**Hand-over after the customer visit: robot vacuum cleaner with lidar and mop**

The customer is a household appliance brand selling through electrical chains, which reopen shelf prices every spring. It wants a mid-priced floor robot that sweeps, vacuums and mops in one pass: about 50,000 a year. Cost matters at every piece, but it must not look or feel cheap.

What the homes ask for:
- Turn round in a 420 mm gap and pass under furniture with 110 mm clear.
- Weigh no more than 4 kg without water, since people carry it upstairs.
- Cross 15 mm door sills, drive at 0.25 m/s or more, and stay off stairs.
- Map rooms in the dark, seeing all round.
- Give way to furniture at a push of 5 N or less.
- Cope with hair, fine dust and damp floors.

Ratings for the box:
- 6,000 Pa at the fan.
- 350 mL of water, and at least 250 mL of dust.
- 2.5 hours a charge at standard suction, on 14.4 V and a mean 30 W.

It must fit their existing emptying station. The robot backs onto a tray. Two sprung 19 V contacts stand 64 mm apart, 290 mm ahead of the face of the suction nozzle. The nozzle seals on a port 36 mm wide and 18 mm high, centred 23 mm above the tray.

Owners must be able to clear hair from the main brush without tools, tip out the dust by hand and take off the mop cloth for washing. The customer's workshops replace batteries with a screwdriver.

Standards: IEC 60335-2-2, and a class 1 laser.

We have moulding, assembly and test in house. Around us are toolmakers, press and turning shops, die casters, rubber and foam converters, extruders, sheet-metal and spring makers, board assemblers, and vendors of motors, cells and sensors.

## Design

**What the brief loads the robot with**

I plan on 3.2 kg dry and 3.55 kg with water, so 35 N on the floor. The hardest moment is a 15 mm sill. With all the weight on two 66 mm wheels, each needs 17.4 N × √(33² − 18²) mm = 0.48 N m.

**Layout**

1. **A round body.** The bumper is about 356 mm across. Its rubbing strip reaches 179 mm ahead of the centre, and the wheel axle lies 8 mm behind it, so turning on the spot sweeps 2 × 187 = 374 mm. A flat front cleans corners better. But with its nose 170 mm ahead of the axle, it could be only 2 × √(210² − 170²) = 247 mm wide within 420 mm. A side brush covers the corners instead: its soft tips reach 210 mm from the centre.

2. **The scanner in a turret.** Inside the 76 mm body it would see only forward, through the bumper. The turret raises the height to 97 mm and looks out through a 7 mm slot. Three posts carry its roof, each backed by a 3.5 mm rib against knocks.

3. **Dust and water in one rear drawer.** Two containers would need another wall, a gap and a second latch. One partition leaves:
   - dust: about 142 × 54 × 37 mm = 280 mL
   - water: about 8,700 mm² × 52 mm, less 70 mL for the emptying duct and latch, = 380 mL

   The dust room's lid carries the filter and swings up, so dirt is tipped out without passing the filter's seat.

4. **Fan behind the filter.** Air runs from roller to dust room, filter, blower and right flank, so only filtered air meets the impeller. The battery lies across the front, opposite the water.

**Getting over sills**

5. **Each wheel's gear case is its swing arm.** Fixed wheels could hang in the air when the belly, 10 mm up, grounds on a 15 mm sill. The arm turns about the motor's axis, 56.4 mm from the axle, and 30° gives 27 mm of drop. A 19 N spring on a 24 mm lever presses the tyre down with 19 × 24 / 56.4 = 8 N.

6. **Three spur stages, 63.6:1.** 12:52, 12:48 and 12:44 bring the motor to 87 rpm, or 0.30 m/s. Acetal and PA6 gears alternate, because unlike plastics run together with less wear.

7. **Nose.** The bumper's lower edge is 20.2 mm up. Behind it a 35° ramp leads to the floor plate at 10 mm, and the caster's fork is a cone that rides up in its turn.

**Picking up dirt and hair**

8. **The main brush floats.** Its frame pivots 51 mm ahead of the roller and lifts it by 51 × sin 6° = 5.3 mm on carpet. A silicone bellows keeps the air path closed. The guard's four hooks let go at a pull, and the 160 mm roller tilts out of a tapered square drive by hand.

9. **The side brush uses the wheel's gear case and gears.** One set of tools then serves three drives in every robot.

**Water**

10. A pump draws from the tank through a self-closing valve and a rubber coupling. It feeds a gutter on the mop plate, where seven raised holes share the water out.

**Touching furniture**

11. The bumper floats on pins in diamond-shaped holes, 4 mm back and 2.5 mm to each side. A 0.4 mm steel double leaf returns it. Each arm, 7 mm high and 40 mm long from the edge of its foot, gives 0.34 N/mm, so full travel takes 2 × 0.34 × 4 = 2.7 N.

**Torque, axis by axis**

- **Wheels:** 6 mN m × 63.6 × 0.9³ = 0.28 N m rated, or 8.4 N at each tyre; peak 0.9 N m against 0.48 on the sill. At the peak the last mesh carries 0.9 / 0.0176 = 51 N, about 35 MPa in the acetal pinion's teeth, against a yield stress near 65 MPa. The wheel's centre overhangs the near bearing by 12.5 mm on a 16 mm span, so 17.4 N there becomes 31 N, small beside the 150 N or more that a stainless 6 × 10 × 3 bearing carries at rest.
- **Main brush:** 0.04 N m rated, or 2 N at the bristles; peak 0.15. Need on deep carpet to be tested.
- **Side brush:** 0.23 N m, against 0.08 for an assumed 1 N of drag at the tips.
- **Lidar:** 2.5 mN m through a 5:1 belt at 6 turns a second. Bearing drag to be measured.
- **Fan:** a bought unit with its own bearings and driver.

**Bought parts, leads and tubes**

Motors, blower, ranging head, 4S2P battery, pump, filter, sensors, switches, bearings, bristles and screws are bought. One main board at the front has its sockets near the edges. Leads run under the deck, and the wheel leads end near the arm pivots, where they move least. Two short 2 × 4 mm silicone tubes carry the water.

**Making**

- Shells, chassis, cases and ducts: moulded ABS; 50,000 a year pays for the tools, and screw posts and seats come free.
- Tank and mop plate: clear ABS, so the water level shows. Tank halves are ultrasonically welded round the water room.
- Gears, hubs, caster and latch: moulded acetal or PA6.
- Output shafts: headed, tapped and ground stainless steel.
- Bumper spring and charging pads: stamped and bent.
- Roller tube and guard lip: extruded and sawn to length.
- Wheel springs: coiled from spring steel. Caster stem: cold-headed.
- Tyres, bellows, plug and coupling: moulded rubber or silicone.
- Gaskets, flaps, felt and cloth: die-cut.
- Bumper window: die-cut PC, bent hot.

**Assembly**

1. Build the gear drives, brush frame, lidar, caster and tank separately.
2. Fit charging pads, caster, sensors, bumper spring and pump to the chassis.
3. Drop in the three drives, screw on the wheel housings and hook on the springs.
4. Add the brush frame and its hinge caps, then blower, duct and flank insert.
5. Screw down board and lidar, and plug in the leads.
6. Close the upper shell with 11 screws from below.
7. Slide on the bumper and trap it with its lower strip.
8. From below, fit battery, door, roller, guard and side brush. Slide in the tank.

In service, the tank, mop, roller and guard come off by hand. The battery is behind two screws.

**Check against the brief**

- 420 mm turning gap: met, 374 mm for the body; the side brush's tips bend.
- 110 mm height: met, 97 mm.
- 4 kg: met on the 3.2 kg estimate; to be weighed.
- 15 mm sills: torque suffices, but crossing isn't shown. The mop plate's upright front edge, 3 mm up and 59 mm behind the axle, strikes a narrow sill once the wheels are down again. That edge needs a ramp; then grip and the low mop plate are to be tested.
- 0.25 m/s: met at 14.4 V, 0.30 m/s. At 12 V, rated load would leave about 0.24 m/s, so drag on carpet has to be measured, and a faster winding chosen if it comes near that load.
- Stairs: not met in reverse, with four cliff sensors, all ahead of the wheels and none behind. Before release, sensors behind the wheels must stop it before it tips or a wheel drops over an edge, even with a full tank; to be tested, above all in reverse. Their place has to be worked out: between the wheel wells and the mop only a 22 mm strip is free, and on the right the blower lies over it.
- Mapping all round in the dark: to be tested; each turret rib hides about 7° from the laser, and as much from the receiver beside it, together about 42° of each turn, which the map must fill in as the robot moves.
- 5 N push: at the bumper, 2.7 N from the spring, plus friction and switches; to be tested. The spring has no preload at rest, so friction may leave the bumper slightly back; its leaf must be bent further forward, at 0.7 N more per millimetre. Not met at the turret: it has no collision switch, so furniture between 77 and 97 mm high can wedge it unnoticed, under 2 × 8.4 = 17 N of rated drive, and more at the peak. Before release, its cap must yield below 5 N and work a switch that stops the wheels, which may make the turret wider. Not met in reverse either: the rear has no bumper, so it needs one with a switch, or the motors' current limit must hold the push below 5 N.
- Hair, dust and damp: to be tested.
- 6,000 Pa: met by the blower's rating at the fan.
- Water and dust: met, about 380 and 280 mL.
- 2.5 hours: met by the new pack's rating, 14.4 × 6.4 / 30 = 3.1 h, nearly a fifth of it in reserve for ageing; to be tested. This takes dearer 3.2 Ah cells: 2.6 Ah cells of the same size would give 14.4 × 5.2 / 30 = 2.5 h only if a new pack were drained fully.
- Station: contacts (64 mm apart, 290 mm ahead of the port) and port (36 × 18 mm, centred 23 mm up) match. The flap's seat narrows the port to 28.6 × 10.6 mm, so emptying is to be tested.
- Hand cleaning and battery change: met.
- IEC 60335-2-2: to be tested. Class 1 laser: met by the bought head's rating.
- Price: not costed; quotes are needed, and a target from the customer.

The model doesn't yet include the changes required before release: it still has no cliff sensors behind the wheels, no yielding turret cap with a switch, no ramp on the mop plate, no preload in the bumper spring and nothing that holds the push in reverse below 5 N.

Trade-offs I accept:
- At full suction the 40 W blower alone would empty the 6.4 Ah pack in 2.3 hours.
- Charging at 0.85 A takes over seven hours.

design.py (build123d, millimetres) builds the pieces and their assembly, and ends with product, the parts list, where each made piece names the folder of its shop programs. Its other words: bodies: what moves as one, the first standing still; joins: how the copies of a body hold; joints: a tree, each at 0 in the pose drawn; after: joints that move first; stops: copies that meet at the end of a range; couples: gears, screws, belts and cables; followers: pushed along until they touch; rolls: how it runs on the floor; springs: their two ends; cables: drawn only; order: each copy with the way it comes from, and how far; show: about six seconds of the product at work; comes_out: pulls right out; along: threaded on before the wire is fixed; bends: pressed aside as the other moves; in_place: wound, tied or threaded where it sits; limbs: a latch, tab or flap that bends as part of its piece; yearly: how many are made in a year; spec: the ratings, loads, sizes and flows of such a product; turn: leaves its place by turning; drives: what moves each axis; tools: tool points with their payload. Part 1 of 4:

FILE: design.py
"""Robot vacuum cleaner with lidar and mop. The bumper points to +y; large pieces have their origin on the floor, under the body's centre."""

import math

from build123d import *


# Moulding
WALL, THIN = 2.5, 2  # large and small mouldings
DRAFT, RIB_DRAFT, SHUT_OFF = 1, 0.6, 3
PILOT, CLEAR = 2.3, 3.2  # holes for 2.9 thread-forming screws
SMALL_PILOT, SMALL_CLEAR = 1.7, 2.4  # holes for 2.2 thread-forming screws
PRESS, PIN_PRESS, GLUE = 0.06, 0.015, 0.06  # interference of press fits, the lighter one of the gear pins, and play of a glued seat
SEAT_LAND, LEAD_IN = 2.9, 0.3  # length of a seat without draft, and the chamfer at its mouth

# Body
BODY_R, FRONT_R, PLATE_R = 172.5, 168.5, 161
SKIRT, SHOULDER, DECK, TOP, RIDGE = 25, 72, 73, 76, 76.5
UNDER_DECK, FLANGE, LIP = DECK - WALL, SKIRT - WALL, 21
RIM = [(0, SHOULDER), (-1.7, 75.2), (-4, RIDGE), (-5, RIDGE)]  # chamfers of shell and bumper, from the wall inward
RIM_EDGE = (PLATE_R + 0.8, 74.9)
PLATE_GATE = (0, -10)
SPLIT = -8  # where the rear shell begins
BROW, BROW_FROM = 56, 6  # the shell's short skirt behind the bumper
FLOOR, TUB_R, TUB_EDGE, TUB_REAR = 10, 159.5, 4, -55.5  # the chassis' underside
INNER_FLOOR = FLOOR + WALL
NOSE_Y, NOSE_ANGLE = 144, 35  # the ramp that rides up on sills as high as the bumper's edge
POST_R, SMALL_POST_R, TOWER_R, TOWER_TOP = 3.4, 2.7, 5, 56
TOWERS = [(19, 156), (-19, 156), (109, 116.5), (-109, 116.5), (45, 93), (-95, 75), (92, 17), (154.5, -42.5), (-154.5, -42.5), (-108, -64), (-129, -95)]
PILOT_TOWERS = TOWERS[7:9]  # their cups centre the shell

# Turret and keys
LIDAR_AT, TURRET_R, TURRET_TOP = (0, 51), 38.2, 97
TURRET_FLAT_R, TURRET_CHAMFER, DISC_R, DISC_T = 34.3, 3, 32.3, 0.4
SLOT_Z, SLOT_H, TURRET_POST = 83.5, 7, 3
TURRET_POSTS = (-38.5, 90, 218.5)
TURRET_RIB_R, TURRET_RIB_W = 33, 3.5  # a rib behind each post takes the knocks of low furniture
TURRET_FOOT, TURRET_LEDGE_R, TURRET_EAR_R, TURRET_EARS = 69, 34.5, 44, (30, 150, 270)  # the cap stands on a ledge in a well of the shell
RING_R, RING_TOP = 40.1, 77.5
PANEL_AT, PANEL_L, PANEL_W, BEZEL_W = (0, 124.3), 41, 25.5, 2.2
KEY_R, KEY_PITCH, KEY_TOP, KEY_TRAVEL = 7, 17, 76.3, 0.25
KEY_FLANGE = DECK + 1  # lies 0.5 under the panel
KEYS = [(0, PANEL_AT[1] + way * KEY_PITCH / 2) for way in (1, -1)]

# Bumper
BUMPER_R, BUMPER_END, BUMPER_TRAVEL, BUMPER_SIDE = 177, -1.5, 4, 2.5
TUCK_FROM, TUCK_R = 6.5, 70  # its ends curve in toward the shell
WINDOW_R, WINDOW_T, WINDOW_END, WINDOW_STEP = 176.6, 1, 11, 16.6
WINDOW_DEEP, WINDOW_LOW, WINDOW_TOP = 28, 32.5, 54
RUB_END, RUB_LOW, RUB_HIGH, RUB_T = 18.5, 26.5, 30, 1.2
RUB_GROOVE = 0.8
STRIP_LOW, STRIP_INNER_R = 20.2, 165
STRIP_SCREW_R, STRIP_SCREWS, STRIP_BOSS_R, STRIP_BOSS_TOP = 173.3, (27, 40, 63, 117, 140, 153), 3.7, 32
GUIDE_X, GUIDE_Y, GUIDE_R = 166, 18, 1.5  # pins of the strip in diamond holes of the chassis
LEAF_T, LEAF_H, LEAF_Y, LEAF_SEAT, LEAF_ROOT, LEAF_L, LEAF_ANGLE = 0.4, 7, 163.6, 27, 11, 38, 7
LEAF_BEND, LEAF_SCREWS = 4 * LEAF_T, [(-5.5, 158), (5.5, 158)]
LEAF_LOW, LEAF_HEEL, LEAF_FOOT = 30, 154, 18
BUMP_SWITCH_R, BUMP_SEAT, BUMP_SWITCHES = 165.75, 30.5, (55, 125)
EYE_R, EYE_SEAT, EYE_FOOT, EYES = 160.8, 35, -9.5, (15, 68, 112)  # infrared modules behind the window
CLIFF_L, CLIFF_W, CLIFF_H, CLIFFS = 12, 6, 10.5, [(32, 146, 25), (-32, 146, 25), (128.5, 72.5, 21), (-128.5, 72.5, 21)]  # the front pair stands higher, in the ramp

# Flank insert, about its own middle
INSERT_ANGLE, INSERT_HALF, INSERT_TOP = -26.5, 29.5, 49
RECESS_Y, RECESS_Z, RECESS_BACK = (-9.7, 23.8), (28, 47), 162
MAIN_SWITCH_W, MAIN_SWITCH_AT = 8.4, (-0.5, 42)
VENT_Y, VENT_Z, VENT_WALL = (6.8, 23.2), (28.6, 46.4), 1.5  # where the diffuser opens into the recess

# Can motors: 360 and 385 share their face
CAN_R, CAN_BOSS_R, CAN_SHAFT, CAN_SHAFT_L, CAN_SCREW, CAN_TAP = 13.85, 5, 2.3, 9, 8, 3.5
SHORT_CAN, LONG_CAN = 32.6, 37.8

# Gear drives, from the motor's axis along x, the motor's face at z = 0; stages are (module, pinion, wheel)
STAGES, BRUSH_STAGES = [(0.5, 12, 52), (0.6, 12, 48), (0.8, 12, 44)], [(0.5, 12, 52), (0.8, 23, 33)]
SHIFT, BACKLASH = 0.3, 0.18
AXES = [sum(m * (a + b) / 2 for m, a, b in STAGES[:k]) for k in range(4)]
BRUSH_AXES = [sum(m * (a + b) / 2 for m, a, b in BRUSH_STAGES[:k]) for k in range(3)]
PLANES = [(2.5, 5.5), (6, 10), (10.5, 16.5)]
CASE_R, CASE_END_R, CASE_H, CASE_SCREWS = 16.6, 22, 17, [(-10, 0), (42, 17.8), (42, -17.8)]
BRUSH_CASE_R, BRUSH_CASE_H, BRUSH_CASE_SCREWS = 16.8, 11.2, [(-11, 0), (27, 13.9), (27, -13.9)]
BRUSH_CASE_FIXINGS, FIXING_BOSS = [(BRUSH_AXES[2], 12.3), (BRUSH_AXES[2], -12.3)], 1
GEAR_PIN, SHAFT, SHAFT_FLAT, SHAFT_TAP, END_PLAY = 2, 6, 2, 5, 0.2
GEAR_PIN_L, PIN_FEET, PIN_END_PLAY = 16, (1, 3), 0.6  # where the two clusters' pins stand in the case; ISO 2338 lets them be 0.5 longer or shorter
GEAR_SEAT, SHAFT_COLLAR, COLLAR_L = 6.4, 7.2, 1.5
SMALL_BEARING, BRUSH_BEARING, LIDAR_BEARING = (6, 10, 3), (10, 15, 4), (25, 37, 7)  # MR106, 6700, 6805
SLEEVE_L, JOURNAL_R, TRUNNION_R, LEVER_R, LEVER_ANGLE, LEVER_W, LEVER_T, LEVER_PIN_R = 23.5, 15.5, 4, 24, 112, 8, 3.4, 2.5

# Wheel modules, right side
WHEEL_R, WHEEL_W, HUB_R, TRACK, AXLE_Y, LUGS = 33, 18, 28, 230, -8, 24
HUB_BORE, HUB_FLOOR, HUB_CLEAR = 11, 1.8, 2.7  # depth of the D-bore, and the floor that its M2.5 screw clamps on the shaft's end
CASE_X, PIVOT_Z, ARM_DROP = 125, 40, 30
ARM_SLOPE = math.degrees(math.asin((PIVOT_Z - WHEEL_R) / AXES[3]))
PIVOT_Y = AXLE_Y + AXES[3] * math.cos(math.radians(ARM_SLOPE))
WELL_X, WELL_Y, WELL_STEP = (101.5, 149.5), (-45, 68), (128.5, -34)
HOUSING_ROOF, HOUSING_HUMP, HOUSING_EARS = 59, 69.5, [(136, -39), (154, 12), (141.5, 72.5)]
EAR_WAYS = (90, 180, -90)  # from each ear to the wall of the well
SPRING_X, SPRING_R, SPRING_WIRE = 138, 3.75, 0.9  # 19 N, which is 8 N at the tyre
SPRING_POST_Y, SPRING_POST, SPRING_HOOK_Z = -27, (3.2, 4.4), 67.2  # the post's rear face, its section, and its lug
DROP_SWITCH_AT = (127.5, 33.5)

# Caster
CASTER_AT, CASTER_R, CASTER_W, CASTER_TRAIL, FORK_R, FORK_TOP = (0, 124), 10, 16, 6, 19, 24
FORK_LOW, FORK_TOE_R, FORK_WALL = 3.5, 7, 1.8
STEM, STEM_FOOT, CASTER_ROOF, CASTER_BOSS_TOP = 4, 22, 26.3, 35

# Main brush
ROLLER_Y, ROLLER_R, ROLLER_HALF, CORE_R, CORE_WALL, CHEVRON = -20, 20, 80, 10, 1.5, 5
SQUARE, SQUARE_LAND, SQUARE_TAPER, SQUARE_PLAY = 5.45, 3.4, 10, 0.35  # the drive plug tapers, so that the roller tilts out by hand
BRISTLE_T, CHANNEL_R = 3, 14.5
SLEEVE_BORE_R = CORE_R - 0.25  # the blades' sleeve is stretched onto the core
TROUGH_R, TROUGH_HALF, TROUGH_RIM, BRUSH_CASE_X, BRUSH_MOTOR_ANGLE = 21.5, 81.5, 7, -85.5, 33
MOUTH_HALF, MOUTH_Z, HOOD_TOP = 33, (29, 44), 48
BELLOWS_NECK, BELLOWS_FOLD, BELLOWS_FLANGE, BELLOWS_WALL = 1.4, 10, 3.6, 0.6  # the first three outward from the mouth
BELLOWS_HALF, BELLOWS_SKIRT, BELLOWS_PLATE = 44, 40, 1.5  # the flange that slides into rails on the tank's bay; its skirt hangs between them
BELLOWS_Z, BELLOWS_GRIP = (13, 52), (6, 4)  # its lower and upper edge, and how far they lie behind a sill of the chassis and a rib of the shell
BELLOWS_HOOK = (4, 1.2)  # length and thickness of the lip by which the other end hangs on the brush frame's hood
CAP_R, CAP_X = 7, (85, 90.5)
HINGE_Y, HINGE_Z, HINGE_R, HINGE_ARM_X, HINGE_POST_X = 31, 19, 2.2, (76, 79.5), 64.5
FLOAT, SAG = 6, 1.5  # how far the frame swings up and down from where the roller rests on a flat floor
GUARD_LOW, HOOK_X, HOOK_W, HOOK_LEDGE, HOOK_RAMP = 3, 52, 12, 15, 0.9
LIP_Y, LIP_TONGUE = ROLLER_Y - 16, (-3.4, -1.8, 1.6)  # the tongue's rear and front face, and its height

# Side brush
SIDE_AT, SIDE_REACH, SIDE_TURN, TUFT_W = (98, 90), 77.5, -1.5, 11
SIDE_CASE_ANGLE, SIDE_SEAT, SIDE_REST, SIDE_SHAFT_END = -40, 15, (25, -13), 6.4
SIDE_EARS, SIDE_EAR_WAYS = [(8, 22), (AXES[3], 26), (-20, 6)], (-90, -90, -15)
SIDE_ARM_R, SIDE_ARM_Z, TUFT_ROOT, TUFT_DEPTH, TUFT_SLOPE = 34, 5.5, 2.4, 6, 10  # a straight tuft would end 3 below the floor

# Lidar, about its own axis
LIDAR_SEAT, LIDAR_MOTOR_AT, LIDAR_POSTS = 57, (50, -29), [(30, 38), (-30, 38), (-30, -23), (66, -36)]
CROWN_TEETH, CROWN_TOOTH, INDEX_TOOTH = 15, 4.8, 2.4
BEARING_Z, BELT_Z, BELT_D, TABLE_PULLEY_R, MOTOR_PULLEY_R = 61, 63.5, 1.5, 27.5, 5.5
TABLE_TOP, HOOD_R, LIDAR_HOOD_TOP, HEAD_SEAT, HEAD_SCREW, LENS_X = 70.5, 32, 92, 74, 23, 10
FLAT_CAN_R, FLAT_CAN_L, FLAT_CAN_SCREW = 12.2, 12.3, 8.5

# Fan, about its own axis
FAN_AT, FAN_POSTS, VOLUTE_Z, VOLUTE_R, IMPELLER_R, INLET_R = (103, -83.5), [(-33, 26.5), (33, 17.5)], (33, 47), (33, 38), 30, 12
OUTLET_X, OUTLET_Y, DUCT_HALF, DUCT_TOP, AIR_HALF, AIR_Z, FAN_SOCKET, FAN_EAR = 35, 22, 17.5, 62, 14.5, (49.5, 58), (-7, 26), 1.6
VOLUTE_WALL, VOLUTE_ROOF, GASKET, GASKET_GAP = 1.2, 1.8, 2, 1.45  # the foam on the outlet: as cut, and as squeezed

# Battery, board, pads, pump and speaker
BATTERY, BATTERY_AT, BAY_ROOF, DOOR_SCREWS = (135, 38, 38), (-8, 61.5), 52.3, [(-85, 61.5), (69, 61.5)]
BATTERY_LEAD, BATTERY_SOCKET = (BATTERY_AT[0] - 60, BATTERY_AT[1]), 4
BOARD_SEAT, BOARD_T, BOARD_POSTS = 48, 1.6, [(16, 101), (14, 134), (-46, 134), (-95, 96)]
BOARD_CORNERS = [(36, 94), (36, 149), (-42, 149), (-49, 142), (-78, 142), (-102, 110), (-102, 88), (-42, 88), (-36, 94)]
SOCKETS = {  # on the main board: x, y, and the way that the row of pins runs
    "right front cliff": (32, 144, 90), "right front eye": (32, 137, 90), "right bump": (32, 130.5, 90), "side brush": (31.5, 123, 90), "right cliff": (32, 115, 90),
    "wall eye": (32, 108, 90), "main switch": (32, 99.5, 90), "right wheel": (24.5, 129, 90), "fan": (24.5, 114, 90), "right drop": (25.5, 99.5, 90),
    "lidar motor": (7.5, 98, 0), "lidar": (0, 98, 0), "dock": (-16, 98.5, 0), "main brush": (-47, 92.5, 0), "battery": (-60.5, 94, 0),
    "tank": (-73, 92, 0), "pump": (-79.5, 92, 0), "speaker": (-85.5, 92, 0), "left wheel": (-81, 99, 0), "left drop": (-92, 105, 0),
    "left cliff": (-92, 113, 0), "left bump": (-81, 128, 0), "left front eye": (-72, 138, 0), "left front cliff": (-60, 138, 0)}
FLOOR_RIBS = [((-72, 12), (72, 12)), ((0, 82), (0, 102)), ((-64, 82), (-64, 144)), ((-113, 110), (-64, 110)), ((62, 46), (103, 46)), ((-78, 46), (-103, 46)), ((0, 12), (0, 40))]
PAD_W, PAD_L, PAD_T, PAD_TAB, PAD_FOLD, PADS = 14, 16, 0.4, 5, 3, [(32, 118), (-32, 118)]
WATER_X, WATER_Z, PUMP_Y, PUMP_SEAT, PUMP_POSTS, NOZZLE_Y = -104, 41, (-112, -90), 36, [(-116, -106), (-116, -95)], -75
COLLAR = 8.3  # of the water coupling; it stays behind the bay's wall when the tank is pulled
TUBE, TUBE_BORE, TUBE_BEND, BARB, BARB_L, VALVE_R, VALVE_ELBOW = 4, 2, 10, 2.6, 4, 3.5, 5.3  # silicone tube 2 x 4
SPEAKER_AT, SPEAKER_R = (-135, -72), 14

# Tank and mop
TANK_HALF, TANK_LOW, TANK_SEAM, TANK_TOP, TANK_CORNER = 131.6, 8, 47, 64, 5
TANK_FRONT, TANK_STEP, TANK_WING_Y, PARTITION_Y, TANK_PLAY = -57, SKIRT + 0.1, -124, -114, 0.6
TANK_SIDE = [(54, TANK_FRONT), (62.5, -102), (84, TANK_WING_Y)]  # the right side passes the fan
TANK_LEFT, TANK_BELLY, TANK_LEDGE, TANK_TRAVEL = -93, 113, 5, 130
TANK_LEAD, STEP_LEAD = 3.5, 2  # chamfers that guide it into its bay, sideways and upward
DIRECTOR_W, DIRECTOR_H = 0.7, 0.4  # the ridge that melts in the ultrasonic weld
GRIP_ANGLES = (-66.5, -64.7, -62.9, -117.1, -115.3, -113.5)
PORT_HALF, PORT_Z = 18, (14, 32)  # emptying port
FILTER, FILTER_AT, FILL_AT, FILL_R = (106, 42, 9), (-28, -84), (-62, -137), 7
DUST_REAR, DUST_GAP, DUST_GASKET = -111, 1.1, (3, 1.5)  # the dust door's rear edge, its height over the rim, and its gasket as cut
DUST_HINGE, KNUCKLE_R, KNUCKLE_W, KNUCKLES, DUST_PIN = (-117, 61.5), 2.4, 5.6, [(-87, -1), (61.8, 1)], (2, 10)  # knuckles: inner face, and the way outward
DUST_SKID = 0.75  # a rib on the door's left wall bears on the bay, and holds the door against the duct's seal
DUST_SWING, TAB_X, TAB_W, TAB_Y, TAB_ROOT, TAB_LOW, TAB_BEND = 129, -62, 14, TANK_FRONT + 1.3, 58.5, 39.5, 5  # its catch
LATCH_HALF, LATCH_FLOOR, LATCH_SEAT, LATCH_T, SCOOP_HALF, SCOOP_LOW, SCOOP_Y = 21, 49, 60, 2, 18, 51.4, (-171.4, -153)
LATCH_ROOT, LATCH_NOSE, LATCH_HOOK, LATCH_BEND, LATCH_SCREWS = -131, -169, 66, 3.3, [(9, -126.5), (-9, -126.5)]
MOP_R, MOP_FRONT, MOP_CORNER, MOP_LOW, MOP_RIM, MOP_FLANGE, MOP_NOTCH = 175, -67, 12, 3, 19.5, 2.5, 33
CLOTH_T = 4  # the floor squeezes its pile by a quarter
FOAM, FOAM_GAP = 3, 2  # seals of bin, duct, lid and filter: as cut, and as squeezed
CATCH_X, CATCH_W, CATCH_Z, MOP_STOP_X, GUTTER_Y = 100, 10, 15, 40, NOZZLE_Y - 5
CATCH_RAMP = 0.9  # where the catch's exit ramp ends, over its groove's edge

CUT, KEEP = Mode.SUBTRACT, Mode.INTERSECT
FAR = 250  # beyond the body


# Outlines and features
def grown(height, draft=DRAFT):
    """What a drafted wall gains over that height."""
    return height * math.tan(math.radians(draft))


def skin(z, radius=BODY_R):
    """The radius at height z of a wall that has this radius at the shoulder."""
    return radius + grown(SHOULDER - z)


def polar(radius, angle, centre=(0, 0)):
    return centre[0] + radius * math.cos(math.radians(angle)), centre[1] + radius * math.sin(math.radians(angle))


def shifted(points, by):
    return [(x + by[0], y + by[1]) for x, y in points]


def both_sides(points):
    return [(side * x, y) for side in (1, -1) for x, y in points]


def outline(*points, radius=0):
    turn = sum(a[0] * b[1] - b[0] * a[1] for a, b in zip(points, points[1:] + points[:1]))
    with BuildSketch() as sketch:
        Polygon(*(points if turn > 0 else points[::-1]), align=None)
        if radius:
            fillet(sketch.vertices(), radius)
    return sketch.face()


def rect(x0, x1, y0, y1, radius=0):
    return outline((x0, y0), (x1, y0), (x1, y1), (x0, y1), radius=radius)


def centred(length, width, at=(0, 0), radius=0):
    return rect(at[0] - length / 2, at[0] + length / 2, at[1] - width / 2, at[1] + width / 2, radius)


def disc(radius, at=(0, 0)):
    with BuildSketch() as sketch:
        with Locations(at):
            Circle(radius)
    return sketch.face()


def link(a, b, radius_a, radius_b=None):
    """Two circles and their outer tangents."""
    radius_b = radius_b or radius_a
    way = math.degrees(math.atan2(b[1] - a[1], b[0] - a[0]))
    spread = math.degrees(math.acos((radius_a - radius_b) / math.dist(a, b)))
    with BuildSketch() as sketch:
        with BuildLine():
            tail = ThreePointArc(*(polar(radius_a, way + t, a) for t in (spread, 180, -spread)))
            head = ThreePointArc(*(polar(radius_b, way + t, b) for t in (-spread, 0, spread)))
            Line(tail @ 1, head @ 0)
            Line(head @ 1, tail @ 0)
        make_face()
    return sketch.face()


def sector(start, end, radius=2 * FAR):
    return outline((0, 0), *(polar(radius, start + (end - start) * k / 2) for k in range(3)))


def inset(face, by):
    return Face(face.outer_wire().offset_2d(-by, kind=Kind.INTERSECTION))


def prism(face, z0, z1, draft=DRAFT):
    """The outline at z0, drawn to z1; it narrows on the way by the draft."""
    face, rise = face if face.normal_at().Z > 0 else -face, Vector(0, 0, abs(z1 - z0))
    solid = Solid.extrude_taper(face, rise, draft) if draft else Solid.extrude(face, rise)
    return (solid if z1 > z0 else solid.mirror(Plane.XY)).translate((0, 0, z0))


def peg(radius, z0, z1, at=(0, 0), draft=0):
    """A round boss or hole of that radius at z0; it narrows toward z1 by the draft."""
    plane, height = Plane((*at, z0), x_dir=(1, 0, 0), z_dir=(0, 0, z1 - z0)), abs(z1 - z0)
    return Solid.make_cone(radius, radius - grown(height, draft), height, plane) if draft else Solid.make_cylinder(radius, height, plane)


def turned(*profile):
    """A profile (r, z), revolved about z."""
    return Solid.revolve(Plane.XZ * outline(*profile), 360, Axis.Z)


def across(face, x0, x1, draft=0):
    """An outline in (y, z), drawn along x."""
    return Plane.YZ * prism(face, x0, x1, draft)


def along(face, y0, y1, draft=0):
    """An outline in (x, z), drawn along y."""
    return Plane.XZ * prism(face, -y0, -y1, draft)


def pad(face, z0, z1, draft=DRAFT):
    add(prism(face, z0, z1, draft))


def pocket(face, z0, z1, draft=DRAFT):
    add(prism(face, z0, z1, draft), mode=CUT)


def bosses(radius, z0, z1, places=((0, 0),), draft=DRAFT):
    add([peg(radius, z0, z1, at, draft) for at in places])


def holes(diameter, z0, z1, places=((0, 0),), draft=0):
    add([peg(diameter / 2, z0, z1, at, draft) for at in places], mode=CUT)


def pilots(diameter, z0, z1, places):
    """Holes for thread-forming screws, which enter at z0."""
    holes(diameter, z0, z1, places, RIB_DRAFT)


def lead_ins(diameter, z, way, places=((0, 0),)):
    """Chamfers at the mouths of holes that run from z that way."""
    holes(diameter + 2 * LEAD_IN, z, z + way * 1.2 * LEAD_IN, places, 45)


def radial(radius, angle, z=0):
    """A place on a circle about the body's centre, its x pointing outward."""
    return Rot(0, 0, angle) * Pos(radius, 0, z)


def flat(place, points):
    """Points of a placed piece, seen from above."""
    return [tuple((place * Pos(*p)).position)[:2] for p in points]


# Where the units stand
def arm_place(side):
    slope = math.radians(ARM_SLOPE)
    return Plane((side * CASE_X, PIVOT_Y, PIVOT_Z), x_dir=(0, -math.cos(slope), -math.sin(slope)), z_dir=(side, 0, 0)).location


SIDE_PLACE = Plane((*polar(-AXES[3], SIDE_CASE_ANGLE, SIDE_AT), SIDE_SEAT + THIN + CASE_H), x_dir=(*polar(1, SIDE_CASE_ANGLE), 0), z_dir=(0, 0, -1)).location
BRUSH_PLACE = Plane((BRUSH_CASE_X, *polar(BRUSH_AXES[2], BRUSH_MOTOR_ANGLE, (ROLLER_Y, ROLLER_R))), x_dir=(0, *polar(-1, BRUSH_MOTOR_ANGLE)), z_dir=(-1, 0, 0)).location
PORT_REAR = 1.6 - skin(PORT_Z[0])
TANK_FACE = Pos(0, TANK_FRONT, TANK_SEAM) * Rot(90 - DRAFT, 0, 0) * Pos(0, -TANK_SEAM)  # the tank's drafted front: y is up, and z points into the tank
BAY_FRONT = TANK_PLAY + WALL + 0.2  # from the tank's front to the outside of its bay
LEVER_LEAN = LEVER_ANGLE - 90 - ARM_SLOPE
LEVER_PIN = polar(LEVER_R, 90 - LEVER_LEAN, (PIVOT_Y, PIVOT_Z))
SPRING_Y = SPRING_POST_Y - 1.05  # the spring's loops go round the post and the lever's pin
SPRING_L = LEVER_PIN[0] + LEVER_PIN_R + SPRING_WIRE / 2 - SPRING_Y
FLOAT_STOP = polar(HOOD_TOP - HINGE_Z, 90 - FLOAT, polar(HINGE_Y - ROLLER_Y + 14, 180 - FLOAT, (HINGE_Y, HINGE_Z)))
EYE_PLACES = [radial(EYE_R, angle, EYE_SEAT) for angle in EYES]
BUMP_PLACES = [radial(BUMP_SWITCH_R, angle, BUMP_SEAT) * Rot(0, 0, -90) for angle in BUMP_SWITCHES]
SWITCH_HOLES, SWITCH_BORE, SWITCH_T, SWITCH_HINGE, SWITCH_STROKE = [(-3.25, 0), (3.25, 0)], 2.05, 5.8, (-5.4, 5.3), 16.5  # of an Omron D2F microswitch, whose holes take M2
SWITCH_PEG_R, SWITCH_PILOT, SWITCH_FREE = 0.95, 1.6, 17


# The skin
def shell_notches():
    """What the skirt leaves open: behind the bumper, for the tank, and for the flank insert."""
    half = TANK_HALF + 1
    with BuildSketch() as tank:
        add(outline((-half, SKIRT - 1), (half, SKIRT - 1), (half - 0.7, TANK_TOP + 0.3), (0.7 - half, TANK_TOP + 0.3)))
        fillet(tank.vertices().group_by(Axis.Y)[-1], TANK_CORNER)
    insert = rect(150, FAR, -INSERT_HALF - 0.15, INSERT_HALF + 0.15).rotate(Axis.Z, INSERT_ANGLE)
    return [prism(rect(-FAR, FAR, BROW_FROM - 1, FAR), SKIRT - 1, BROW, SHUT_OFF), along(tank.face(), -105, -FAR), prism(insert, SKIRT - 1, INSERT_TOP + 0.1)]


def turret_ears(more=0, at=(0, 0)):
    return [link(polar(TURRET_R, angle, at), polar(TURRET_EAR_R, angle, at), 7.5 + more, 3.5 + more) for angle in TURRET_EARS]


def bellows_keeper():
    """A rib under the deck, which presses the upper edge of the bellows' flange against the tank's bay"""
    rear = TANK_FRONT + BAY_FRONT - grown(UNDER_DECK - SKIRT + 1, RIB_DRAFT) + BELLOWS_PLATE - 0.3
    with BuildPart() as keeper:
        pad(rect(-BELLOWS_HALF, BELLOWS_HALF, rear, rear + 1.8), UNDER_DECK, BELLOWS_Z[1] - BELLOWS_GRIP[1], RIB_DRAFT)
        chamfer(keeper.edges().group_by(Axis.Z)[0].sort_by(Axis.Y)[0], 0.8)
        add([prism(centred(1.5, 6, (x, rear + 4)), UNDER_DECK, BELLOWS_Z[1] + 7, RIB_DRAFT) for x in (-36, -12, 12, 36)])
    return keeper.part


def make_upper_shell():
    ears, well_r, under_ledge = [polar(TURRET_EAR_R, angle, LIDAR_AT) for angle in TURRET_EARS], TURRET_R + 0.5, TURRET_FOOT - 2.2
    front = lambda wall: prism(rect(-FAR, FAR, SPLIT - wall - 0.6, FAR), TOP + 1, SKIRT - 2) - peg(skin(SKIRT - 3, FRONT_R - wall), SKIRT - 3, DECK - wall, draft=DRAFT)
    room = turned((0, SKIRT - 1), (skin(SKIRT - 1) - WALL, SKIRT - 1), (BODY_R - WALL, 71.2), (168.7, 73.6), (167.7, 74), (164.1, 72.8), (163.9, UNDER_DECK), (0, UNDER_DECK))
    keeper = bellows_keeper()
    with BuildPart() as shell:
        add(turned((0, SKIRT), (skin(SKIRT), SKIRT), *shifted(RIM, (BODY_R, 0)), RIM_EDGE, (PLATE_R + 0.7, DECK), (0, DECK)))
        add(front(0), mode=CUT)  # steps back behind the bumper
        add(room - front(WALL), mode=CUT)
        add(shell_notches(), mode=CUT)
        bosses(POST_R, UNDER_DECK, TOWER_TOP, TOWERS, RIB_DRAFT)
        bosses(well_r + THIN, UNDER_DECK, under_ledge, [LIDAR_AT])
        add([prism(ear, UNDER_DECK, under_ledge) for ear in turret_ears(THIN + 0.4, LIDAR_AT)])
        bosses(SMALL_POST_R, under_ledge, TURRET_FOOT - 6.5, ears)
        add([prism(centred(1.5, 84, (x, -103)), UNDER_DECK, TANK_TOP + 0.3, RIB_DRAFT) for x in (-70, -35, 35)])  # roof of the tank bay
        add([prism(centred(1.6, 24, (side * (WELL_X[0] + 3), PIVOT_Y)), UNDER_DECK, HOUSING_ROOF, RIB_DRAFT) for side in (1, -1)])  # bear on the wheel housings
        add([prism(centred(1.6, 5, at), UNDER_DECK, HOUSING_ROOF + SWITCH_T + 0.1) for at in both_sides(shifted([(5.2, 2)], DROP_SWITCH_AT))])  # hold the drop switches down
        pad(rect(-15, 15, FLOAT_STOP[0], FLOAT_STOP[0] + 1.8), UNDER_DECK, FLOAT_STOP[1], RIB_DRAFT)  # upper stop of the brush frame
        add(keeper)
        pilots(PILOT, TOWER_TOP, UNDER_DECK, TOWERS)
        holes(2 * well_r, DECK, TURRET_FOOT, [LIDAR_AT], DRAFT)
        add([prism(ear, DECK, TURRET_FOOT) for ear in turret_ears(0.4, LIDAR_AT)], mode=CUT)
        holes(2 * TURRET_LEDGE_R, under_ledge, TURRET_FOOT, [LIDAR_AT])
        pilots(SMALL_PILOT, TURRET_FOOT, TURRET_FOOT - 5.3, ears)
        holes(4.5, UNDER_DECK, DECK, KEYS)
        pocket(link(*KEYS, KEY_R + 1.2), DECK, DECK - 0.8)  # room for the keys' travel
        holes(8, UNDER_DECK, DECK, [PLATE_GATE])  # room for the top plate's gate mark
    return shell.part


def panel_outline(less=0):
    half = (PANEL_L - PANEL_W) / 2
    return link((0, -half), (0, half), PANEL_W / 2 - less)


def make_top_plate():
    with BuildPart() as plate:
        add(turned((0, DECK), (PLATE_R + 0.1, DECK), (PLATE_R, TOP - 0.3), (PLATE_R - 0.3, TOP), (0, TOP)))
        holes(2 * RING_R + 0.8, TOP, DECK, [LIDAR_AT], DRAFT)
        with Locations(PANEL_AT):
            pocket(panel_outline(-0.3), TOP, DECK)
    return plate.part


TURRET_SHOULDER = TURRET_TOP - TURRET_CHAMFER
TURRET_FOOT_R = TURRET_R + grown(TURRET_SHOULDER - TURRET_FOOT, 0.7)


def turret_room():
    return turned((0, TURRET_FOOT), (TURRET_FOOT_R - THIN, TURRET_FOOT), (TURRET_R - THIN, TURRET_SHOULDER - 1.2), (TURRET_FLAT_R - 0.8, TURRET_TOP - 2.3), (0, TURRET_TOP - 2.3))


def make_turret_cap():
    ears = [polar(TURRET_EAR_R, angle) for angle in TURRET_EARS]
    with BuildSketch() as post:
        add(centred(TURRET_POST + SLOT_H, SLOT_H + 2, (0, SLOT_Z)))
        with Locations(*both_sides([((TURRET_POST + SLOT_H) / 2, SLOT_Z)])):
            Circle(SLOT_H / 2 + 0.05, mode=CUT)
    with BuildPart() as slots:
        add(peg(TURRET_R + 2, SLOT_Z - SLOT_H / 2, SLOT_Z + SLOT_H / 2))
        with Locations(*(Rot(0, 0, angle) for angle in TURRET_POSTS)):
            add(across(post.face(), TURRET_R - 6, TURRET_R + 3), mode=CUT)
    with BuildPart() as ribs:
        with Locations(*(Rot(0, 0, angle) for angle in TURRET_POSTS)):
            pad(rect(TURRET_RIB_R, TURRET_R, -TURRET_RIB_W / 2, TURRET_RIB_W / 2), TURRET_TOP - THIN, TURRET_FOOT, RIB_DRAFT)
        add(turret_room(), mode=KEEP)
    with BuildPart() as cap:
        add(turned((0, TURRET_FOOT), (TURRET_FOOT_R, TURRET_FOOT), (TURRET_R, TURRET_SHOULDER), (TURRET_FLAT_R, TURRET_TOP), (0, TURRET_TOP)))
        add(turret_room(), mode=CUT)
        holes(2 * DISC_R + 0.2, TURRET_TOP, TURRET_TOP - DISC_T)
        add(slots.part, mode=CUT)
        add(ribs.part)
        add([prism(ear, TURRET_FOOT, TURRET_FOOT + THIN) - peg(TURRET_R - 1, 0, TURRET_TOP) for ear in turret_ears()])
        holes(SMALL_CLEAR, TURRET_FOOT, TURRET_FOOT + THIN, ears)
    return cap.part


def make_turret_disc():
    with BuildPart() as trim:
        Cylinder(DISC_R, DISC_T, align=(Align.CENTER, Align.CENTER, Align.MIN))
    return trim.part


def make_turret_ring():
    bore = TURRET_R + 0.45
    with BuildPart() as ring:
        add(turned((bore, DECK), (RING_R, DECK), (RING_R - 0.1, RING_TOP - 0.8), (RING_R - 0.8, RING_TOP), (bore + 0.06, RING_TOP)))
    return ring.part


def make_key_bezel():
    with BuildPart() as bezel:
        pad(panel_outline(), DECK, KEY_TOP + 0.2)
        chamfer(bezel.faces().sort_by(Axis.Z)[-1].edges(), 0.8)
        pocket(panel_outline(BEZEL_W - 0.1), KEY_TOP + 0.2, DECK + 1.5, 0)
        pocket(panel_outline(BEZEL_W + 1), DECK + 1.5, DECK, 0)
    return bezel.part


def make_key_panel():
    with BuildPart() as panel:
        pad(panel_outline(BEZEL_W), DECK + 1.5, KEY_TOP)
        holes(2 * KEY_R + 0.4, DECK, KEY_TOP, [(0, KEY_PITCH / 2), (0, -KEY_PITCH / 2)])
    return panel.part


def make_key():
    tip, flange = BOARD_SEAT + BOARD_T + 5, KEY_FLANGE  # rests on a tact switch 5 high
    with BuildPart() as key:
        add(turned((0, tip), (1.8, tip), (2, KEY_TOP - 1.7), (KEY_R - 1.3, KEY_TOP - 1.7), (KEY_R - 1.2, flange - 1), (KEY_R + 0.8, flange - 1),
                   (KEY_R + 0.8, flange), (KEY_R, flange), (KEY_R, KEY_TOP - 0.3), (KEY_R - 0.3, KEY_TOP), (0, KEY_TOP)))
    return key.part


def window_zone(play=0):
    """The band of the window, deeper at its ends."""
    ends = rect(-FAR, FAR, polar(WINDOW_R, WINDOW_END)[1] - play, FAR) if play else sector(WINDOW_END, 180 - WINDOW_END)
    with BuildPart() as zone:
        pad(ends, WINDOW_DEEP - play, WINDOW_TOP + play, 0)
        pocket(sector(WINDOW_STEP + play / 2, 180 - WINDOW_STEP - play / 2), 0, WINDOW_LOW - play, 0)
    return zone.part


BUMPER_INSIDE = [(BUMPER_R - 4, DECK + 0.3), (BUMPER_R - WALL, 71.3), (skin(SKIRT, BUMPER_R) - WALL, SKIRT)]


def bumper_band(*profile):
    """A profile (r, z) drawn round the front, with its ends tucked in."""
    section = (Plane.XZ * outline(*profile)).rotate(Axis.Z, TUCK_FROM)
    end = Solid.revolve(section, 25, Axis((*polar(BUMPER_R - TUCK_R, TUCK_FROM), 0), (0, 0, -1)))
    return Solid.revolve(section, 180 - 2 * TUCK_FROM, Axis.Z) + end + end.mirror(Plane.YZ)


RUB_SEAT_R = skin(RUB_LOW, BUMPER_R) - RUB_GROOVE


def rubbing_zone(play=0):
    return prism(rect(-FAR, FAR, polar(BUMPER_R, RUB_END)[1] - play, FAR), RUB_LOW - play, RUB_HIGH + play, 0)


def bumper_float(at, radius, play=0):
    """The room of a round pin or boss of the bumper: a diamond, into whose front corner the spring centres it."""
    half = BUMPER_TRAVEL / 2
    corners = shifted([(0, 0), (play - BUMPER_SIDE, -half), (0, play - BUMPER_TRAVEL), (BUMPER_SIDE - play, -half)], at)
    return Face(outline(*corners).outer_wire().offset_2d(radius + play))


def make_bumper():
    foot, screws = skin(SKIRT, BUMPER_R), [polar(STRIP_SCREW_R, angle) for angle in STRIP_SCREWS]
    with BuildPart() as inside:
        for x, y in screws:  # bosses run forward into the wall
            pad(link((x, y), (x, y + 14), 2.6), SKIRT, STRIP_BOSS_TOP, 0)
        add(bumper_band((PLATE_R, SKIRT), (foot - 1.8, SKIRT), (BUMPER_R - 1.8, SHOULDER), (BUMPER_R - 4, DECK + 1), (PLATE_R, DECK + 1)), mode=KEEP)
    with BuildPart() as bumper:
        add(bumper_band((foot, SKIRT), *shifted(RIM, (BUMPER_R, 0)), RIM_EDGE, (RIM_EDGE[0], DECK + 0.7), *BUMPER_INSIDE))
        add(inside.part)
        add(prism(rect(-FAR, FAR, BUMPER_END, FAR), SKIRT, RIDGE + 1), mode=KEEP)
        holes(2 * (PLATE_R + BUMPER_SIDE + 0.3), DECK, RIDGE, [(0, BUMPER_TRAVEL / 2)])  # clears the top plate when it is pushed in or aside
        add(rubbing_zone(0.05) - peg(RUB_SEAT_R, 0, TOP), mode=CUT)  # groove of the rubbing strip
        add(window_zone(0.2) - peg(WINDOW_R, 0, TOP), mode=CUT)
        for angle in EYES:  # openings behind the window
            x, y = polar(BUMPER_R, angle)
            sight = lambda middle: centred(11, 10, (middle, EYE_SEAT + 6), 2)
            add(along(sight(x), 140, FAR) if angle > 45 else across(sight(y), 140, FAR), mode=CUT)
        pilots(SMALL_PILOT, SKIRT, STRIP_BOSS_TOP - 1, screws)
    return bumper.part


def make_bumper_window():
    with BuildPart() as window:
        add(peg(WINDOW_R + WINDOW_T, 0, TOP) - peg(WINDOW_R, 0, TOP))
        add(window_zone(), mode=KEEP)
    return window.part


def make_rubbing_strip():
    low, high = skin(RUB_LOW, BUMPER_R), skin(RUB_HIGH, BUMPER_R)
    with BuildPart() as strip:
        add(turned((RUB_SEAT_R, RUB_LOW), (low + RUB_T - 0.4, RUB_LOW), (low + RUB_T, RUB_LOW + 0.6), (low + RUB_T - 0.1, RUB_HIGH - 0.6), (high + RUB_T - 0.5, RUB_HIGH), (RUB_SEAT_R, RUB_HIGH)))
        add(rubbing_zone(), mode=KEEP)
    return strip.part


def make_bumper_strip():
    foot, web, screws = skin(SKIRT, BUMPER_R), STRIP_LOW + THIN, [polar(STRIP_SCREW_R, angle) for angle in STRIP_SCREWS]
    with BuildPart() as strip:
        add(bumper_band((STRIP_INNER_R, STRIP_LOW), (foot - 1, STRIP_LOW), (foot, STRIP_LOW + 1), (foot, SKIRT), (foot - THIN, SKIRT), (foot - THIN - 0.1, web), (STRIP_INNER_R, web)))
        add(prism(rect(-FAR, FAR, BUMPER_END, FAR), SKIRT, 0, 0), mode=KEEP)
        bosses(STRIP_BOSS_R, web, SKIRT, screws)
        bosses(GUIDE_R, web, SKIRT, both_sides([(GUIDE_X, GUIDE_Y)]), 0)
        holes(4.8, STRIP_LOW, SKIRT - 1.8, screws, DRAFT)
        holes(SMALL_CLEAR, STRIP_LOW, SKIRT, screws)
    return strip.part


def blower_throat(more=0):
    """The opening of the blower's outlet, in (y, z) about the fan's axis."""
    return rect(OUTLET_Y + VOLUTE_WALL - more, VOLUTE_R[1] - VOLUTE_WALL + more, VOLUTE_Z[0] + VOLUTE_WALL - more, VOLUTE_Z[1] - VOLUTE_ROOF + more)


THROAT_PLACE = Rot(0, 0, -INSERT_ANGLE) * Pos(*FAN_AT) * Plane.YZ.offset(OUTLET_X + GASKET_GAP).location  # in the flank insert


def diffuser(wall, reach):
    """Widens from the blower's outlet to the recess."""
    vent = rect(VENT_Y[0] - wall, VENT_Y[1] + wall, VENT_Z[0] - wall, VENT_Z[1] + wall)
    return Solid.make_loft([THROAT_PLACE * blower_throat(wall).outer_wire(), Plane.YZ.offset(reach) * vent.outer_wire()], ruled=True)


def make_flank_insert():
    """Its middle lies on +x. The recess lets out the fan's air and holds the main switch."""
    band = lambda outer, inner, top: turned((skin(SKIRT) - inner, SKIRT), (skin(SKIRT) - outer, SKIRT), (skin(top) - outer, top), (skin(top) - inner, top))
    width = lambda half, top: prism(rect(150, FAR, -half, half), SKIRT - 1, top)
    mouth, middle = rect(*RECESS_Y, *RECESS_Z, 0.8), sum(VENT_Y) / 2
    with BuildPart() as insert:
        add(band(0, WALL + 0.15, INSERT_TOP) & width(INSERT_HALF, INSERT_TOP))
        add(band(WALL + 0.15, WALL + 1.5, INSERT_TOP + THIN) & width(INSERT_HALF + THIN, INSERT_TOP + THIN))  # tongue behind the shell
        add(across(inset(mouth, -1.8), BODY_R, RECESS_BACK - THIN, DRAFT) & peg(BODY_R - WALL, 0, TOP))
        add(across(rect(-TOP, TOP, SKIRT - 0.07, TOP), RECESS_BACK - 3, BUMPER_R, RIB_DRAFT), mode=KEEP)  # draft of its foot
        add(diffuser(VENT_WALL, RECESS_BACK))  # leads all of the exhaust out of the body
        add(across(mouth, BODY_R + 1, RECESS_BACK, DRAFT), mode=CUT)
        add(diffuser(0, RECESS_BACK) - across(centred(1.4, TOP, (middle, sum(VENT_Z) / 2)), 140, RECESS_BACK + 1, RIB_DRAFT), mode=CUT)  # its vane keeps fingers out
        add(across(centred(MAIN_SWITCH_W - 1.4, MAIN_SWITCH_W - 1.4, MAIN_SWITCH_AT), RECESS_BACK - THIN, BODY_R), mode=CUT)
    return insert.part


# The tank and the mop
def tank_plan(ledge=0):
    """The tank seen from above, before its round rear is cut; with a ledge, its narrower lower part."""
    right = [(TANK_SIDE[0][0] - ledge, TANK_FRONT), *shifted(TANK_SIDE[1:2], (-ledge, -ledge / 2)), *shifted(TANK_SIDE[2:], (-ledge / 2, -ledge))]
    belly, wing, x = TANK_BELLY - ledge, TANK_WING_Y - ledge, TANK_LEFT + ledge
    left = [(x - TANK_LEAD, wing), (x, wing + TANK_LEAD), (x, TANK_FRONT - TANK_LEAD), (x + TANK_LEAD, TANK_FRONT)]
    return outline(*right, (belly, wing), (belly, -FAR), (-belly, -FAR), (-belly, wing), *left)


def dust_plan():
    return (tank_plan() & rect(-FAR, FAR, DUST_REAR, 0)).face()


def water_plan():
    return (tank_plan() & rect(-FAR, FAR, -2 * FAR, PARTITION_Y + THIN / 2)).face()


def tank_round(z, wall=0):
    """The tank's rear, from the seam to height z."""
    return peg(skin(TANK_SEAM) - wall, TANK_SEAM, z, draft=DRAFT)


def tank_wings(z):
    """The face of the tank runs on past its sides, to the edge of the shell."""
    return prism(rect(-TANK_HALF, TANK_HALF, -FAR, -105), TANK_SEAM, z) - peg(skin(TANK_SEAM) - WALL, TANK_SEAM, z, draft=-RIB_DRAFT)


def port_outline(less=0):
    return inset(rect(-PORT_HALF, PORT_HALF, *PORT_Z, 4), less) if less else rect(-PORT_HALF, PORT_HALF, *PORT_Z, 4)


def port_way():
    """Through the rear wall and the partition."""
    return along(port_outline(-0.3), PORT_REAR - 28, PARTITION_Y + 2, RIB_DRAFT)


def mouth_outline(more=0):
    return rect(-MOUTH_HALF - more, MOUTH_HALF + more, MOUTH_Z[0] - more, MOUTH_Z[1] + more, 3 + more)


def mop_groove(side, y):
    """From its floor forward to y."""
    return along(rect(side * CATCH_X - CATCH_W / 2 - 0.5, side * CATCH_X + CATCH_W / 2 + 0.5, CATCH_Z - 0.1, CATCH_Z + CATCH_RAMP + 3.2), TANK_WING_Y - TANK_LEDGE - 1.35, y)

def make_tank_base():
    knee, stop = TANK_STEP + STEP_LEAD, GUTTER_Y + 0.65
    wedge = outline((stop, TANK_LOW), (stop, TANK_LOW - 1), (stop + 1.2, TANK_LOW - 2.6), (stop + 2.2, TANK_LOW - 2.6), (stop + 2.3, TANK_LOW))
    with BuildPart() as room:
        pad(inset(tank_plan(), THIN), TANK_SEAM, knee + 0.4)
        pad(inset(tank_plan(TANK_LEDGE), THIN), TANK_SEAM, TANK_LOW + THIN)
        add(tank_round(TANK_LOW, THIN), mode=KEEP)
        pocket(centred(2 * FAR, 2.4, (0, PARTITION_Y)), TANK_LOW, TANK_SEAM, RIB_DRAFT)  # dust ahead of this wall, water behind it
    with BuildPart() as tank:
        pad(tank_plan(), TANK_SEAM, knee)
        pad(inset(tank_plan(), grown(TANK_SEAM - knee)), knee, TANK_STEP, 45)  # rides up on the chassis' flange
        pad(tank_plan(TANK_LEDGE), TANK_SEAM, TANK_LOW)
        add(tank_wings(TANK_STEP))
        add(tank_round(TANK_LOW), mode=KEEP)
        pad(rect(TAB_X - 4, TAB_X + 4, TANK_FRONT - 1, TAB_Y + 0.95), TANK_SEAM, TANK_SEAM - THIN)  # ledge for the dust door's catch
        add(room.part, mode=CUT)
        add(along(mouth_outline(), TANK_FRONT + 1, TANK_FRONT - 3), mode=CUT)
        add(port_way(), mode=CUT)
        add(along(disc(VALVE_R, (WATER_X, WATER_Z)), TANK_WING_Y + 1, TANK_WING_Y - 3), mode=CUT)
        for side in (1, -1):  # stops with a lead-in, and grooves for the mop's catches
            add(across(wedge, side * MOP_STOP_X - 4, side * MOP_STOP_X + 4))
            add(mop_groove(side, TANK_WING_Y - TANK_LEDGE), mode=CUT)
    return tank.part


def latch_recess(wall=0):
    """Dry room of the latch in the tank's top; with a wall, what it takes from the water."""
    with BuildPart() as recess:
        pad(rect(-LATCH_HALF - wall, LATCH_HALF + wall, -FAR, LATCH_ROOT + 9 + wall), TANK_TOP, LATCH_SEAT - wall)
        pad(rect(-LATCH_HALF - wall, LATCH_HALF + wall, -FAR, LATCH_ROOT + wall), TANK_TOP, LATCH_FLOOR - wall)
    return recess.part


def air_outline():
    """Where the filtered air leaves the tank's right side, in (y, z)."""
    return centred(2 * AIR_HALF, AIR_Z[1] - AIR_Z[0], (FAN_AT[1], sum(AIR_Z) / 2), 2)


def filter_outline(more=0, at=(0, 0)):
    return centred(FILTER[0] + 2 * more, FILTER[1] + 2 * more, at, 1 + more)


def knuckle_notches(wall=0, cheek=0):
    """Dry corners of the tank's top, in which the dust door's knuckles turn; with a wall, what they take from the water."""
    rear, low = DUST_HINGE[0] - KNUCKLE_R - 0.3 - wall, DUST_HINGE[1] - KNUCKLE_R - 0.4 - wall
    return [prism(rect(x - way * (0.2 + cheek), way * FAR, rear, 0), TANK_TOP, low, RIB_DRAFT) for x, way in KNUCKLES]


def dust_pin_hole(knuckle, diameter, depth):
    """From outside the tank to that depth past the knuckle's inner face."""
    x, way = knuckle
    return across(disc(diameter / 2, DUST_HINGE), x - way * depth, way * FAR)


def energy_director():
    """A ridge all round the water room, on the middle of the rim."""
    rim, foot = (water_plan() & disc(skin(TANK_SEAM))).face(), (THIN - DIRECTOR_W) / 2
    return prism(inset(rim, foot), TANK_SEAM, TANK_SEAM - DIRECTOR_H, 30) - prism(inset(rim, THIN - foot), TANK_SEAM, TANK_SEAM - DIRECTOR_H, -30)


def make_tank_top():
    partition, shelf = (PARTITION_Y - 1.15, PARTITION_Y + 1.15), TANK_SEAM - 1.6  # with the play of what straddles it
    with BuildSketch() as face:
        add(rect(-TANK_HALF, TANK_HALF, 0, TANK_TOP + 0.01))
        fillet(face.vertices().group_by(Axis.Y)[-1], TANK_CORNER)
    with BuildPart() as room:
        pad(inset(water_plan(), THIN), TANK_SEAM, TANK_TOP - THIN)
        add(tank_round(TANK_TOP, THIN), mode=KEEP)
        add([latch_recess(THIN), *knuckle_notches(THIN, DUST_PIN[1] - KNUCKLE_W + 1.2)], mode=CUT)
        holes(2 * SMALL_POST_R, LATCH_SEAT, LATCH_SEAT - 7, LATCH_SCREWS, DRAFT)
        holes(2 * FILL_R + 14, TANK_TOP, TANK_TOP - 2 * THIN, [FILL_AT], DRAFT)
    with BuildPart() as top:
        pad(water_plan(), TANK_SEAM, TANK_TOP)
        add(tank_wings(TANK_TOP) & along(face.face(), 0, -2 * FAR))
        add(tank_round(TANK_TOP), mode=KEEP)
        with Locations(*(radial(skin(TANK_SEAM) - 0.5, angle) for angle in GRIP_ANGLES)):
            bosses(1, TANK_SEAM, TANK_TOP - 3)
        pad((tank_plan() & rect(-FAR, FAR, PARTITION_Y, DUST_REAR - 0.2)).face(), TANK_SEAM, TANK_SEAM + 1.6)
        pad((inset(tank_plan(), THIN + 0.1) & rect(-FAR, FAR, partition[1], DUST_REAR + 2.5)).face(), TANK_SEAM, shelf, 10)  # shelf under the dust door's gasket
        add(room.part, mode=CUT)
        for x in (-40, 40):  # with the shelf, two ribs straddle the partition and locate the halves for welding
            pad(rect(x - 0.8, x + 0.8, PARTITION_Y - 4.5, PARTITION_Y), TANK_TOP - THIN, TANK_SEAM, RIB_DRAFT)
            pad(rect(x - 0.6, x + 0.6, PARTITION_Y - 4.3, partition[0]), TANK_SEAM, shelf, 3)
        add(energy_director())
        add([latch_recess(), *knuckle_notches()], mode=CUT)
        add([dust_pin_hole(knuckle, DUST_PIN[0] - PRESS, DUST_PIN[1] - KNUCKLE_W) for knuckle in KNUCKLES], mode=CUT)
        pilots(SMALL_PILOT, LATCH_SEAT, LATCH_SEAT - 5.7, LATCH_SCREWS)
        holes(2 * FILL_R + 10, TANK_TOP, TANK_TOP - THIN, [FILL_AT])  # with room for a nail under the plug's rim
        holes(2 * FILL_R, TANK_TOP, TANK_TOP - 2 * THIN, [FILL_AT])
    return top.part


def tab_window():
    return along(rect(TAB_X - 4.3, TAB_X + 4.3, TANK_SEAM - THIN, TANK_SEAM + 0.6), TAB_Y, FAR)


def make_dust_door():
    """Swings up with the filter and the clean air's room, and leaves the whole dust room open. It lies in the bay"""
    rim, floor, (y, z) = TANK_TOP - THIN, TANK_SEAM + THIN, DUST_HINGE
    tab = outline((TANK_FRONT - 1, rim), (TAB_Y + 1.8, rim), (TAB_Y + 1.55, TAB_LOW), (TAB_Y + 1, TAB_LOW), (TAB_Y + 0.17, TAB_LOW + 3), (TAB_Y, TAB_ROOT), (TANK_FRONT - 1, TAB_ROOT))
    arm = (disc(KNUCKLE_R, DUST_HINGE) + rect(y, DUST_REAR + 1, z - KNUCKLE_R, rim)).face()
    skid = outline(*shifted([(1, -8), (-DUST_SKID, -2), (-DUST_SKID, 2), (1, 8)], (TANK_LEFT, FAN_AT[1])))
    with BuildPart() as door:
        pad(dust_plan(), rim, TANK_SEAM + DUST_GAP)
        pad(skid, rim, TANK_SEAM + DUST_GAP, RIB_DRAFT)
        pad(inset(dust_plan(), DUST_GASKET[0] + 0.3), floor, TANK_SEAM, 0)
        pocket(inset(dust_plan(), 1.8), rim, floor)
        pad(centred(FILTER[0] + 2 * FOAM_GAP + 3.2, TANK_FRONT - DUST_REAR - THIN, FILTER_AT), floor, floor + FOAM)
        pocket(filter_outline(FOAM_GAP + 0.1, FILTER_AT), floor + FOAM, floor)
        pocket(centred(FILTER[0] - 6, FILTER[1] - 6, FILTER_AT, 2), floor, TANK_SEAM, 0)
        add(across(air_outline(), 50, 70), mode=CUT)
        add([across(arm, x, x + way * KNUCKLE_W) for x, way in KNUCKLES])
        add([dust_pin_hole(knuckle, DUST_PIN[0] + 0.2, 0) for knuckle in KNUCKLES], mode=CUT)
        add(across(tab, -FAR, FAR) & prism(centred(TAB_W, 20, (TAB_X, TAB_Y)), rim, TAB_LOW))
        add(tab_window(), mode=CUT)
    return door.part


def make_door_gasket():
    with BuildPart() as gasket:
        pad(inset(dust_plan(), 0.25), 0, DUST_GASKET[1], 0)
        pocket(inset(dust_plan(), DUST_GASKET[0] + 0.25), 0, DUST_GASKET[1], 0)
    return gasket.part


def lid_rim(less):
    return inset(dust_plan(), 1.8 + less)


def nail_notch():
    return prism(centred(24, 3, (FILTER_AT[0], TANK_FRONT), 1), TANK_TOP - THIN, TANK_TOP - THIN + 0.8, 3)


def make_dust_lid():
    under, ribs = TANK_TOP - THIN, shifted(both_sides([(32, way * (FILTER[1] / 2 - 1.5)) for way in (1, -1)]), FILTER_AT)
    with BuildPart() as lid:
        pad(inset(dust_plan(), 0.3), under, TANK_TOP)
        chamfer(lid.faces().sort_by(Axis.Z)[-1].edges(), 0.7)
        add(prism(lid_rim(FOAM_GAP + 0.2), under, under - FOAM, 0) - prism(lid_rim(FOAM_GAP + 1.6), under, under - FOAM, 0))
        add([prism(centred(24, 1.2, at), under, TANK_SEAM + THIN + FILTER[2] + 0.3) for at in ribs])  # keep the filter in its frame, and lie along the air's way
        add(nail_notch(), mode=CUT)
    return lid.part


def make_lid_gasket():
    with BuildPart() as gasket:
        pad(Face(lid_rim(0).outer_wire().offset_2d(FOAM - FOAM_GAP - 0.15)), 0, FOAM, 0)
        pocket(lid_rim(FOAM_GAP + 0.2), 0, FOAM, 0)
    return gasket.part


def make_filter_seal():
    with BuildPart() as seal:
        pad(filter_outline(FOAM + 0.05), 0, FOAM, 0)
        pocket(filter_outline(), 0, FOAM, 0)
    return seal.part


def make_bin_seal():
    with BuildPart() as seal:
        pad(mouth_outline(FOAM + 0.55), 0, FOAM, 0)
        pocket(mouth_outline(0.5), 0, FOAM, 0)
    return seal.part


def make_fill_plug():
    with BuildPart() as plug:
        add(turned((0, 0), (FILL_R + 2.7, 0), (FILL_R + 2.7, -THIN), (FILL_R + 0.2, -THIN), (FILL_R + 0.2, -5), (FILL_R - 0.5, -6), (FILL_R - 1.8, -6), (FILL_R - 1.9, -THIN), (0, -THIN)))
        holes(1.3, 0, -THIN)  # lets air follow the water that is pumped out
    return plug.part


def make_emptying_duct():
    with BuildPart() as duct:
        add(along(port_outline(0.05), PORT_REAR, PARTITION_Y + 1.5, RIB_DRAFT))
        add(along(port_outline(1.8), PARTITION_Y + 1.5, PORT_REAR + 4.5, RIB_DRAFT), mode=CUT)
        add(along(port_outline(1.5), PORT_REAR, PORT_REAR + 3), mode=CUT)
        add(along(port_outline(3.7), PORT_REAR, PORT_REAR + 5), mode=CUT)  # seat of the flap
    return duct.part


def make_emptying_flap():
    with BuildPart() as flap:
        pad(port_outline(1.9), 0, 1, 0)
    return flap.part


def make_inlet_flap():
    with BuildPart() as flap:
        pad(rect(-MOUTH_HALF - 1.5, MOUTH_HALF + 1.5, MOUTH_Z[0] - 1.5, MOUTH_Z[1] + 2.6, 2), 0, 0.5, 0)
    return flap.part


def finger_room():
    """In the latch, open to the rear above its rim."""
    return prism(rect(1.8 - SCOOP_HALF, SCOOP_HALF - 1.8, -FAR, SCOOP_Y[1] - 1.8), LATCH_HOOK, SCOOP_LOW + 2.8, DRAFT)


def make_tank_latch():
    """A scoop on a leaf: a fingertip in it presses the two hooks down with 8 N, and pulls the tank out by its rim."""
    (rear, front), leaf, cheek = SCOOP_Y, LATCH_SEAT + LATCH_T, TANK_TOP - 0.5
    side = outline((rear, LATCH_SEAT), (front, LATCH_SEAT), (front, leaf), (LATCH_NOSE + 7.5, leaf), (LATCH_NOSE + 0.6, LATCH_HOOK), (LATCH_NOSE, LATCH_HOOK), (LATCH_NOSE, cheek), (rear, cheek))
    with BuildPart() as latch:
        pad(rect(-15, 15, front - 1, LATCH_ROOT + 8), LATCH_SEAT, leaf, 0)
        pad(rect(-SCOOP_HALF, SCOOP_HALF, rear, front), LATCH_SEAT, SCOOP_LOW)
        add(across(side, -FAR, FAR) & prism(rect(-SCOOP_HALF, SCOOP_HALF, rear, front), LATCH_SEAT, TOP))  # the hooks bear on the shell's wall, and keep the bin seal squeezed
        add(finger_room(), mode=CUT)
        pocket(rect(2.1 - SCOOP_HALF, SCOOP_HALF - 2.1, rear + 1.8, front - 2.1), SCOOP_LOW + 2.8, SCOOP_LOW + 1.6, 0)
        holes(SMALL_CLEAR, LATCH_SEAT, leaf, LATCH_SCREWS)
    return latch.part


def mop_outline(more=0):
    with BuildSketch() as sketch:
        Circle(MOP_R + more)
        add(rect(-FAR, FAR, -FAR, MOP_FRONT + more), mode=KEEP)
        fillet(sketch.vertices().group_by(Axis.Y)[-1], MOP_CORNER + more)
    return sketch.face()


def mop_notch():
    """Relief under the emptying port."""
    return (rect(-MOP_NOTCH, MOP_NOTCH, -FAR, 0) - disc(MOP_R - 1.5)).face()


CATCH_Y = TANK_WING_Y - TANK_LEDGE - 0.25


def catch_window(side):
    return centred(CATCH_W, 2.5, (side * CATCH_X, CATCH_Y - 1.25))
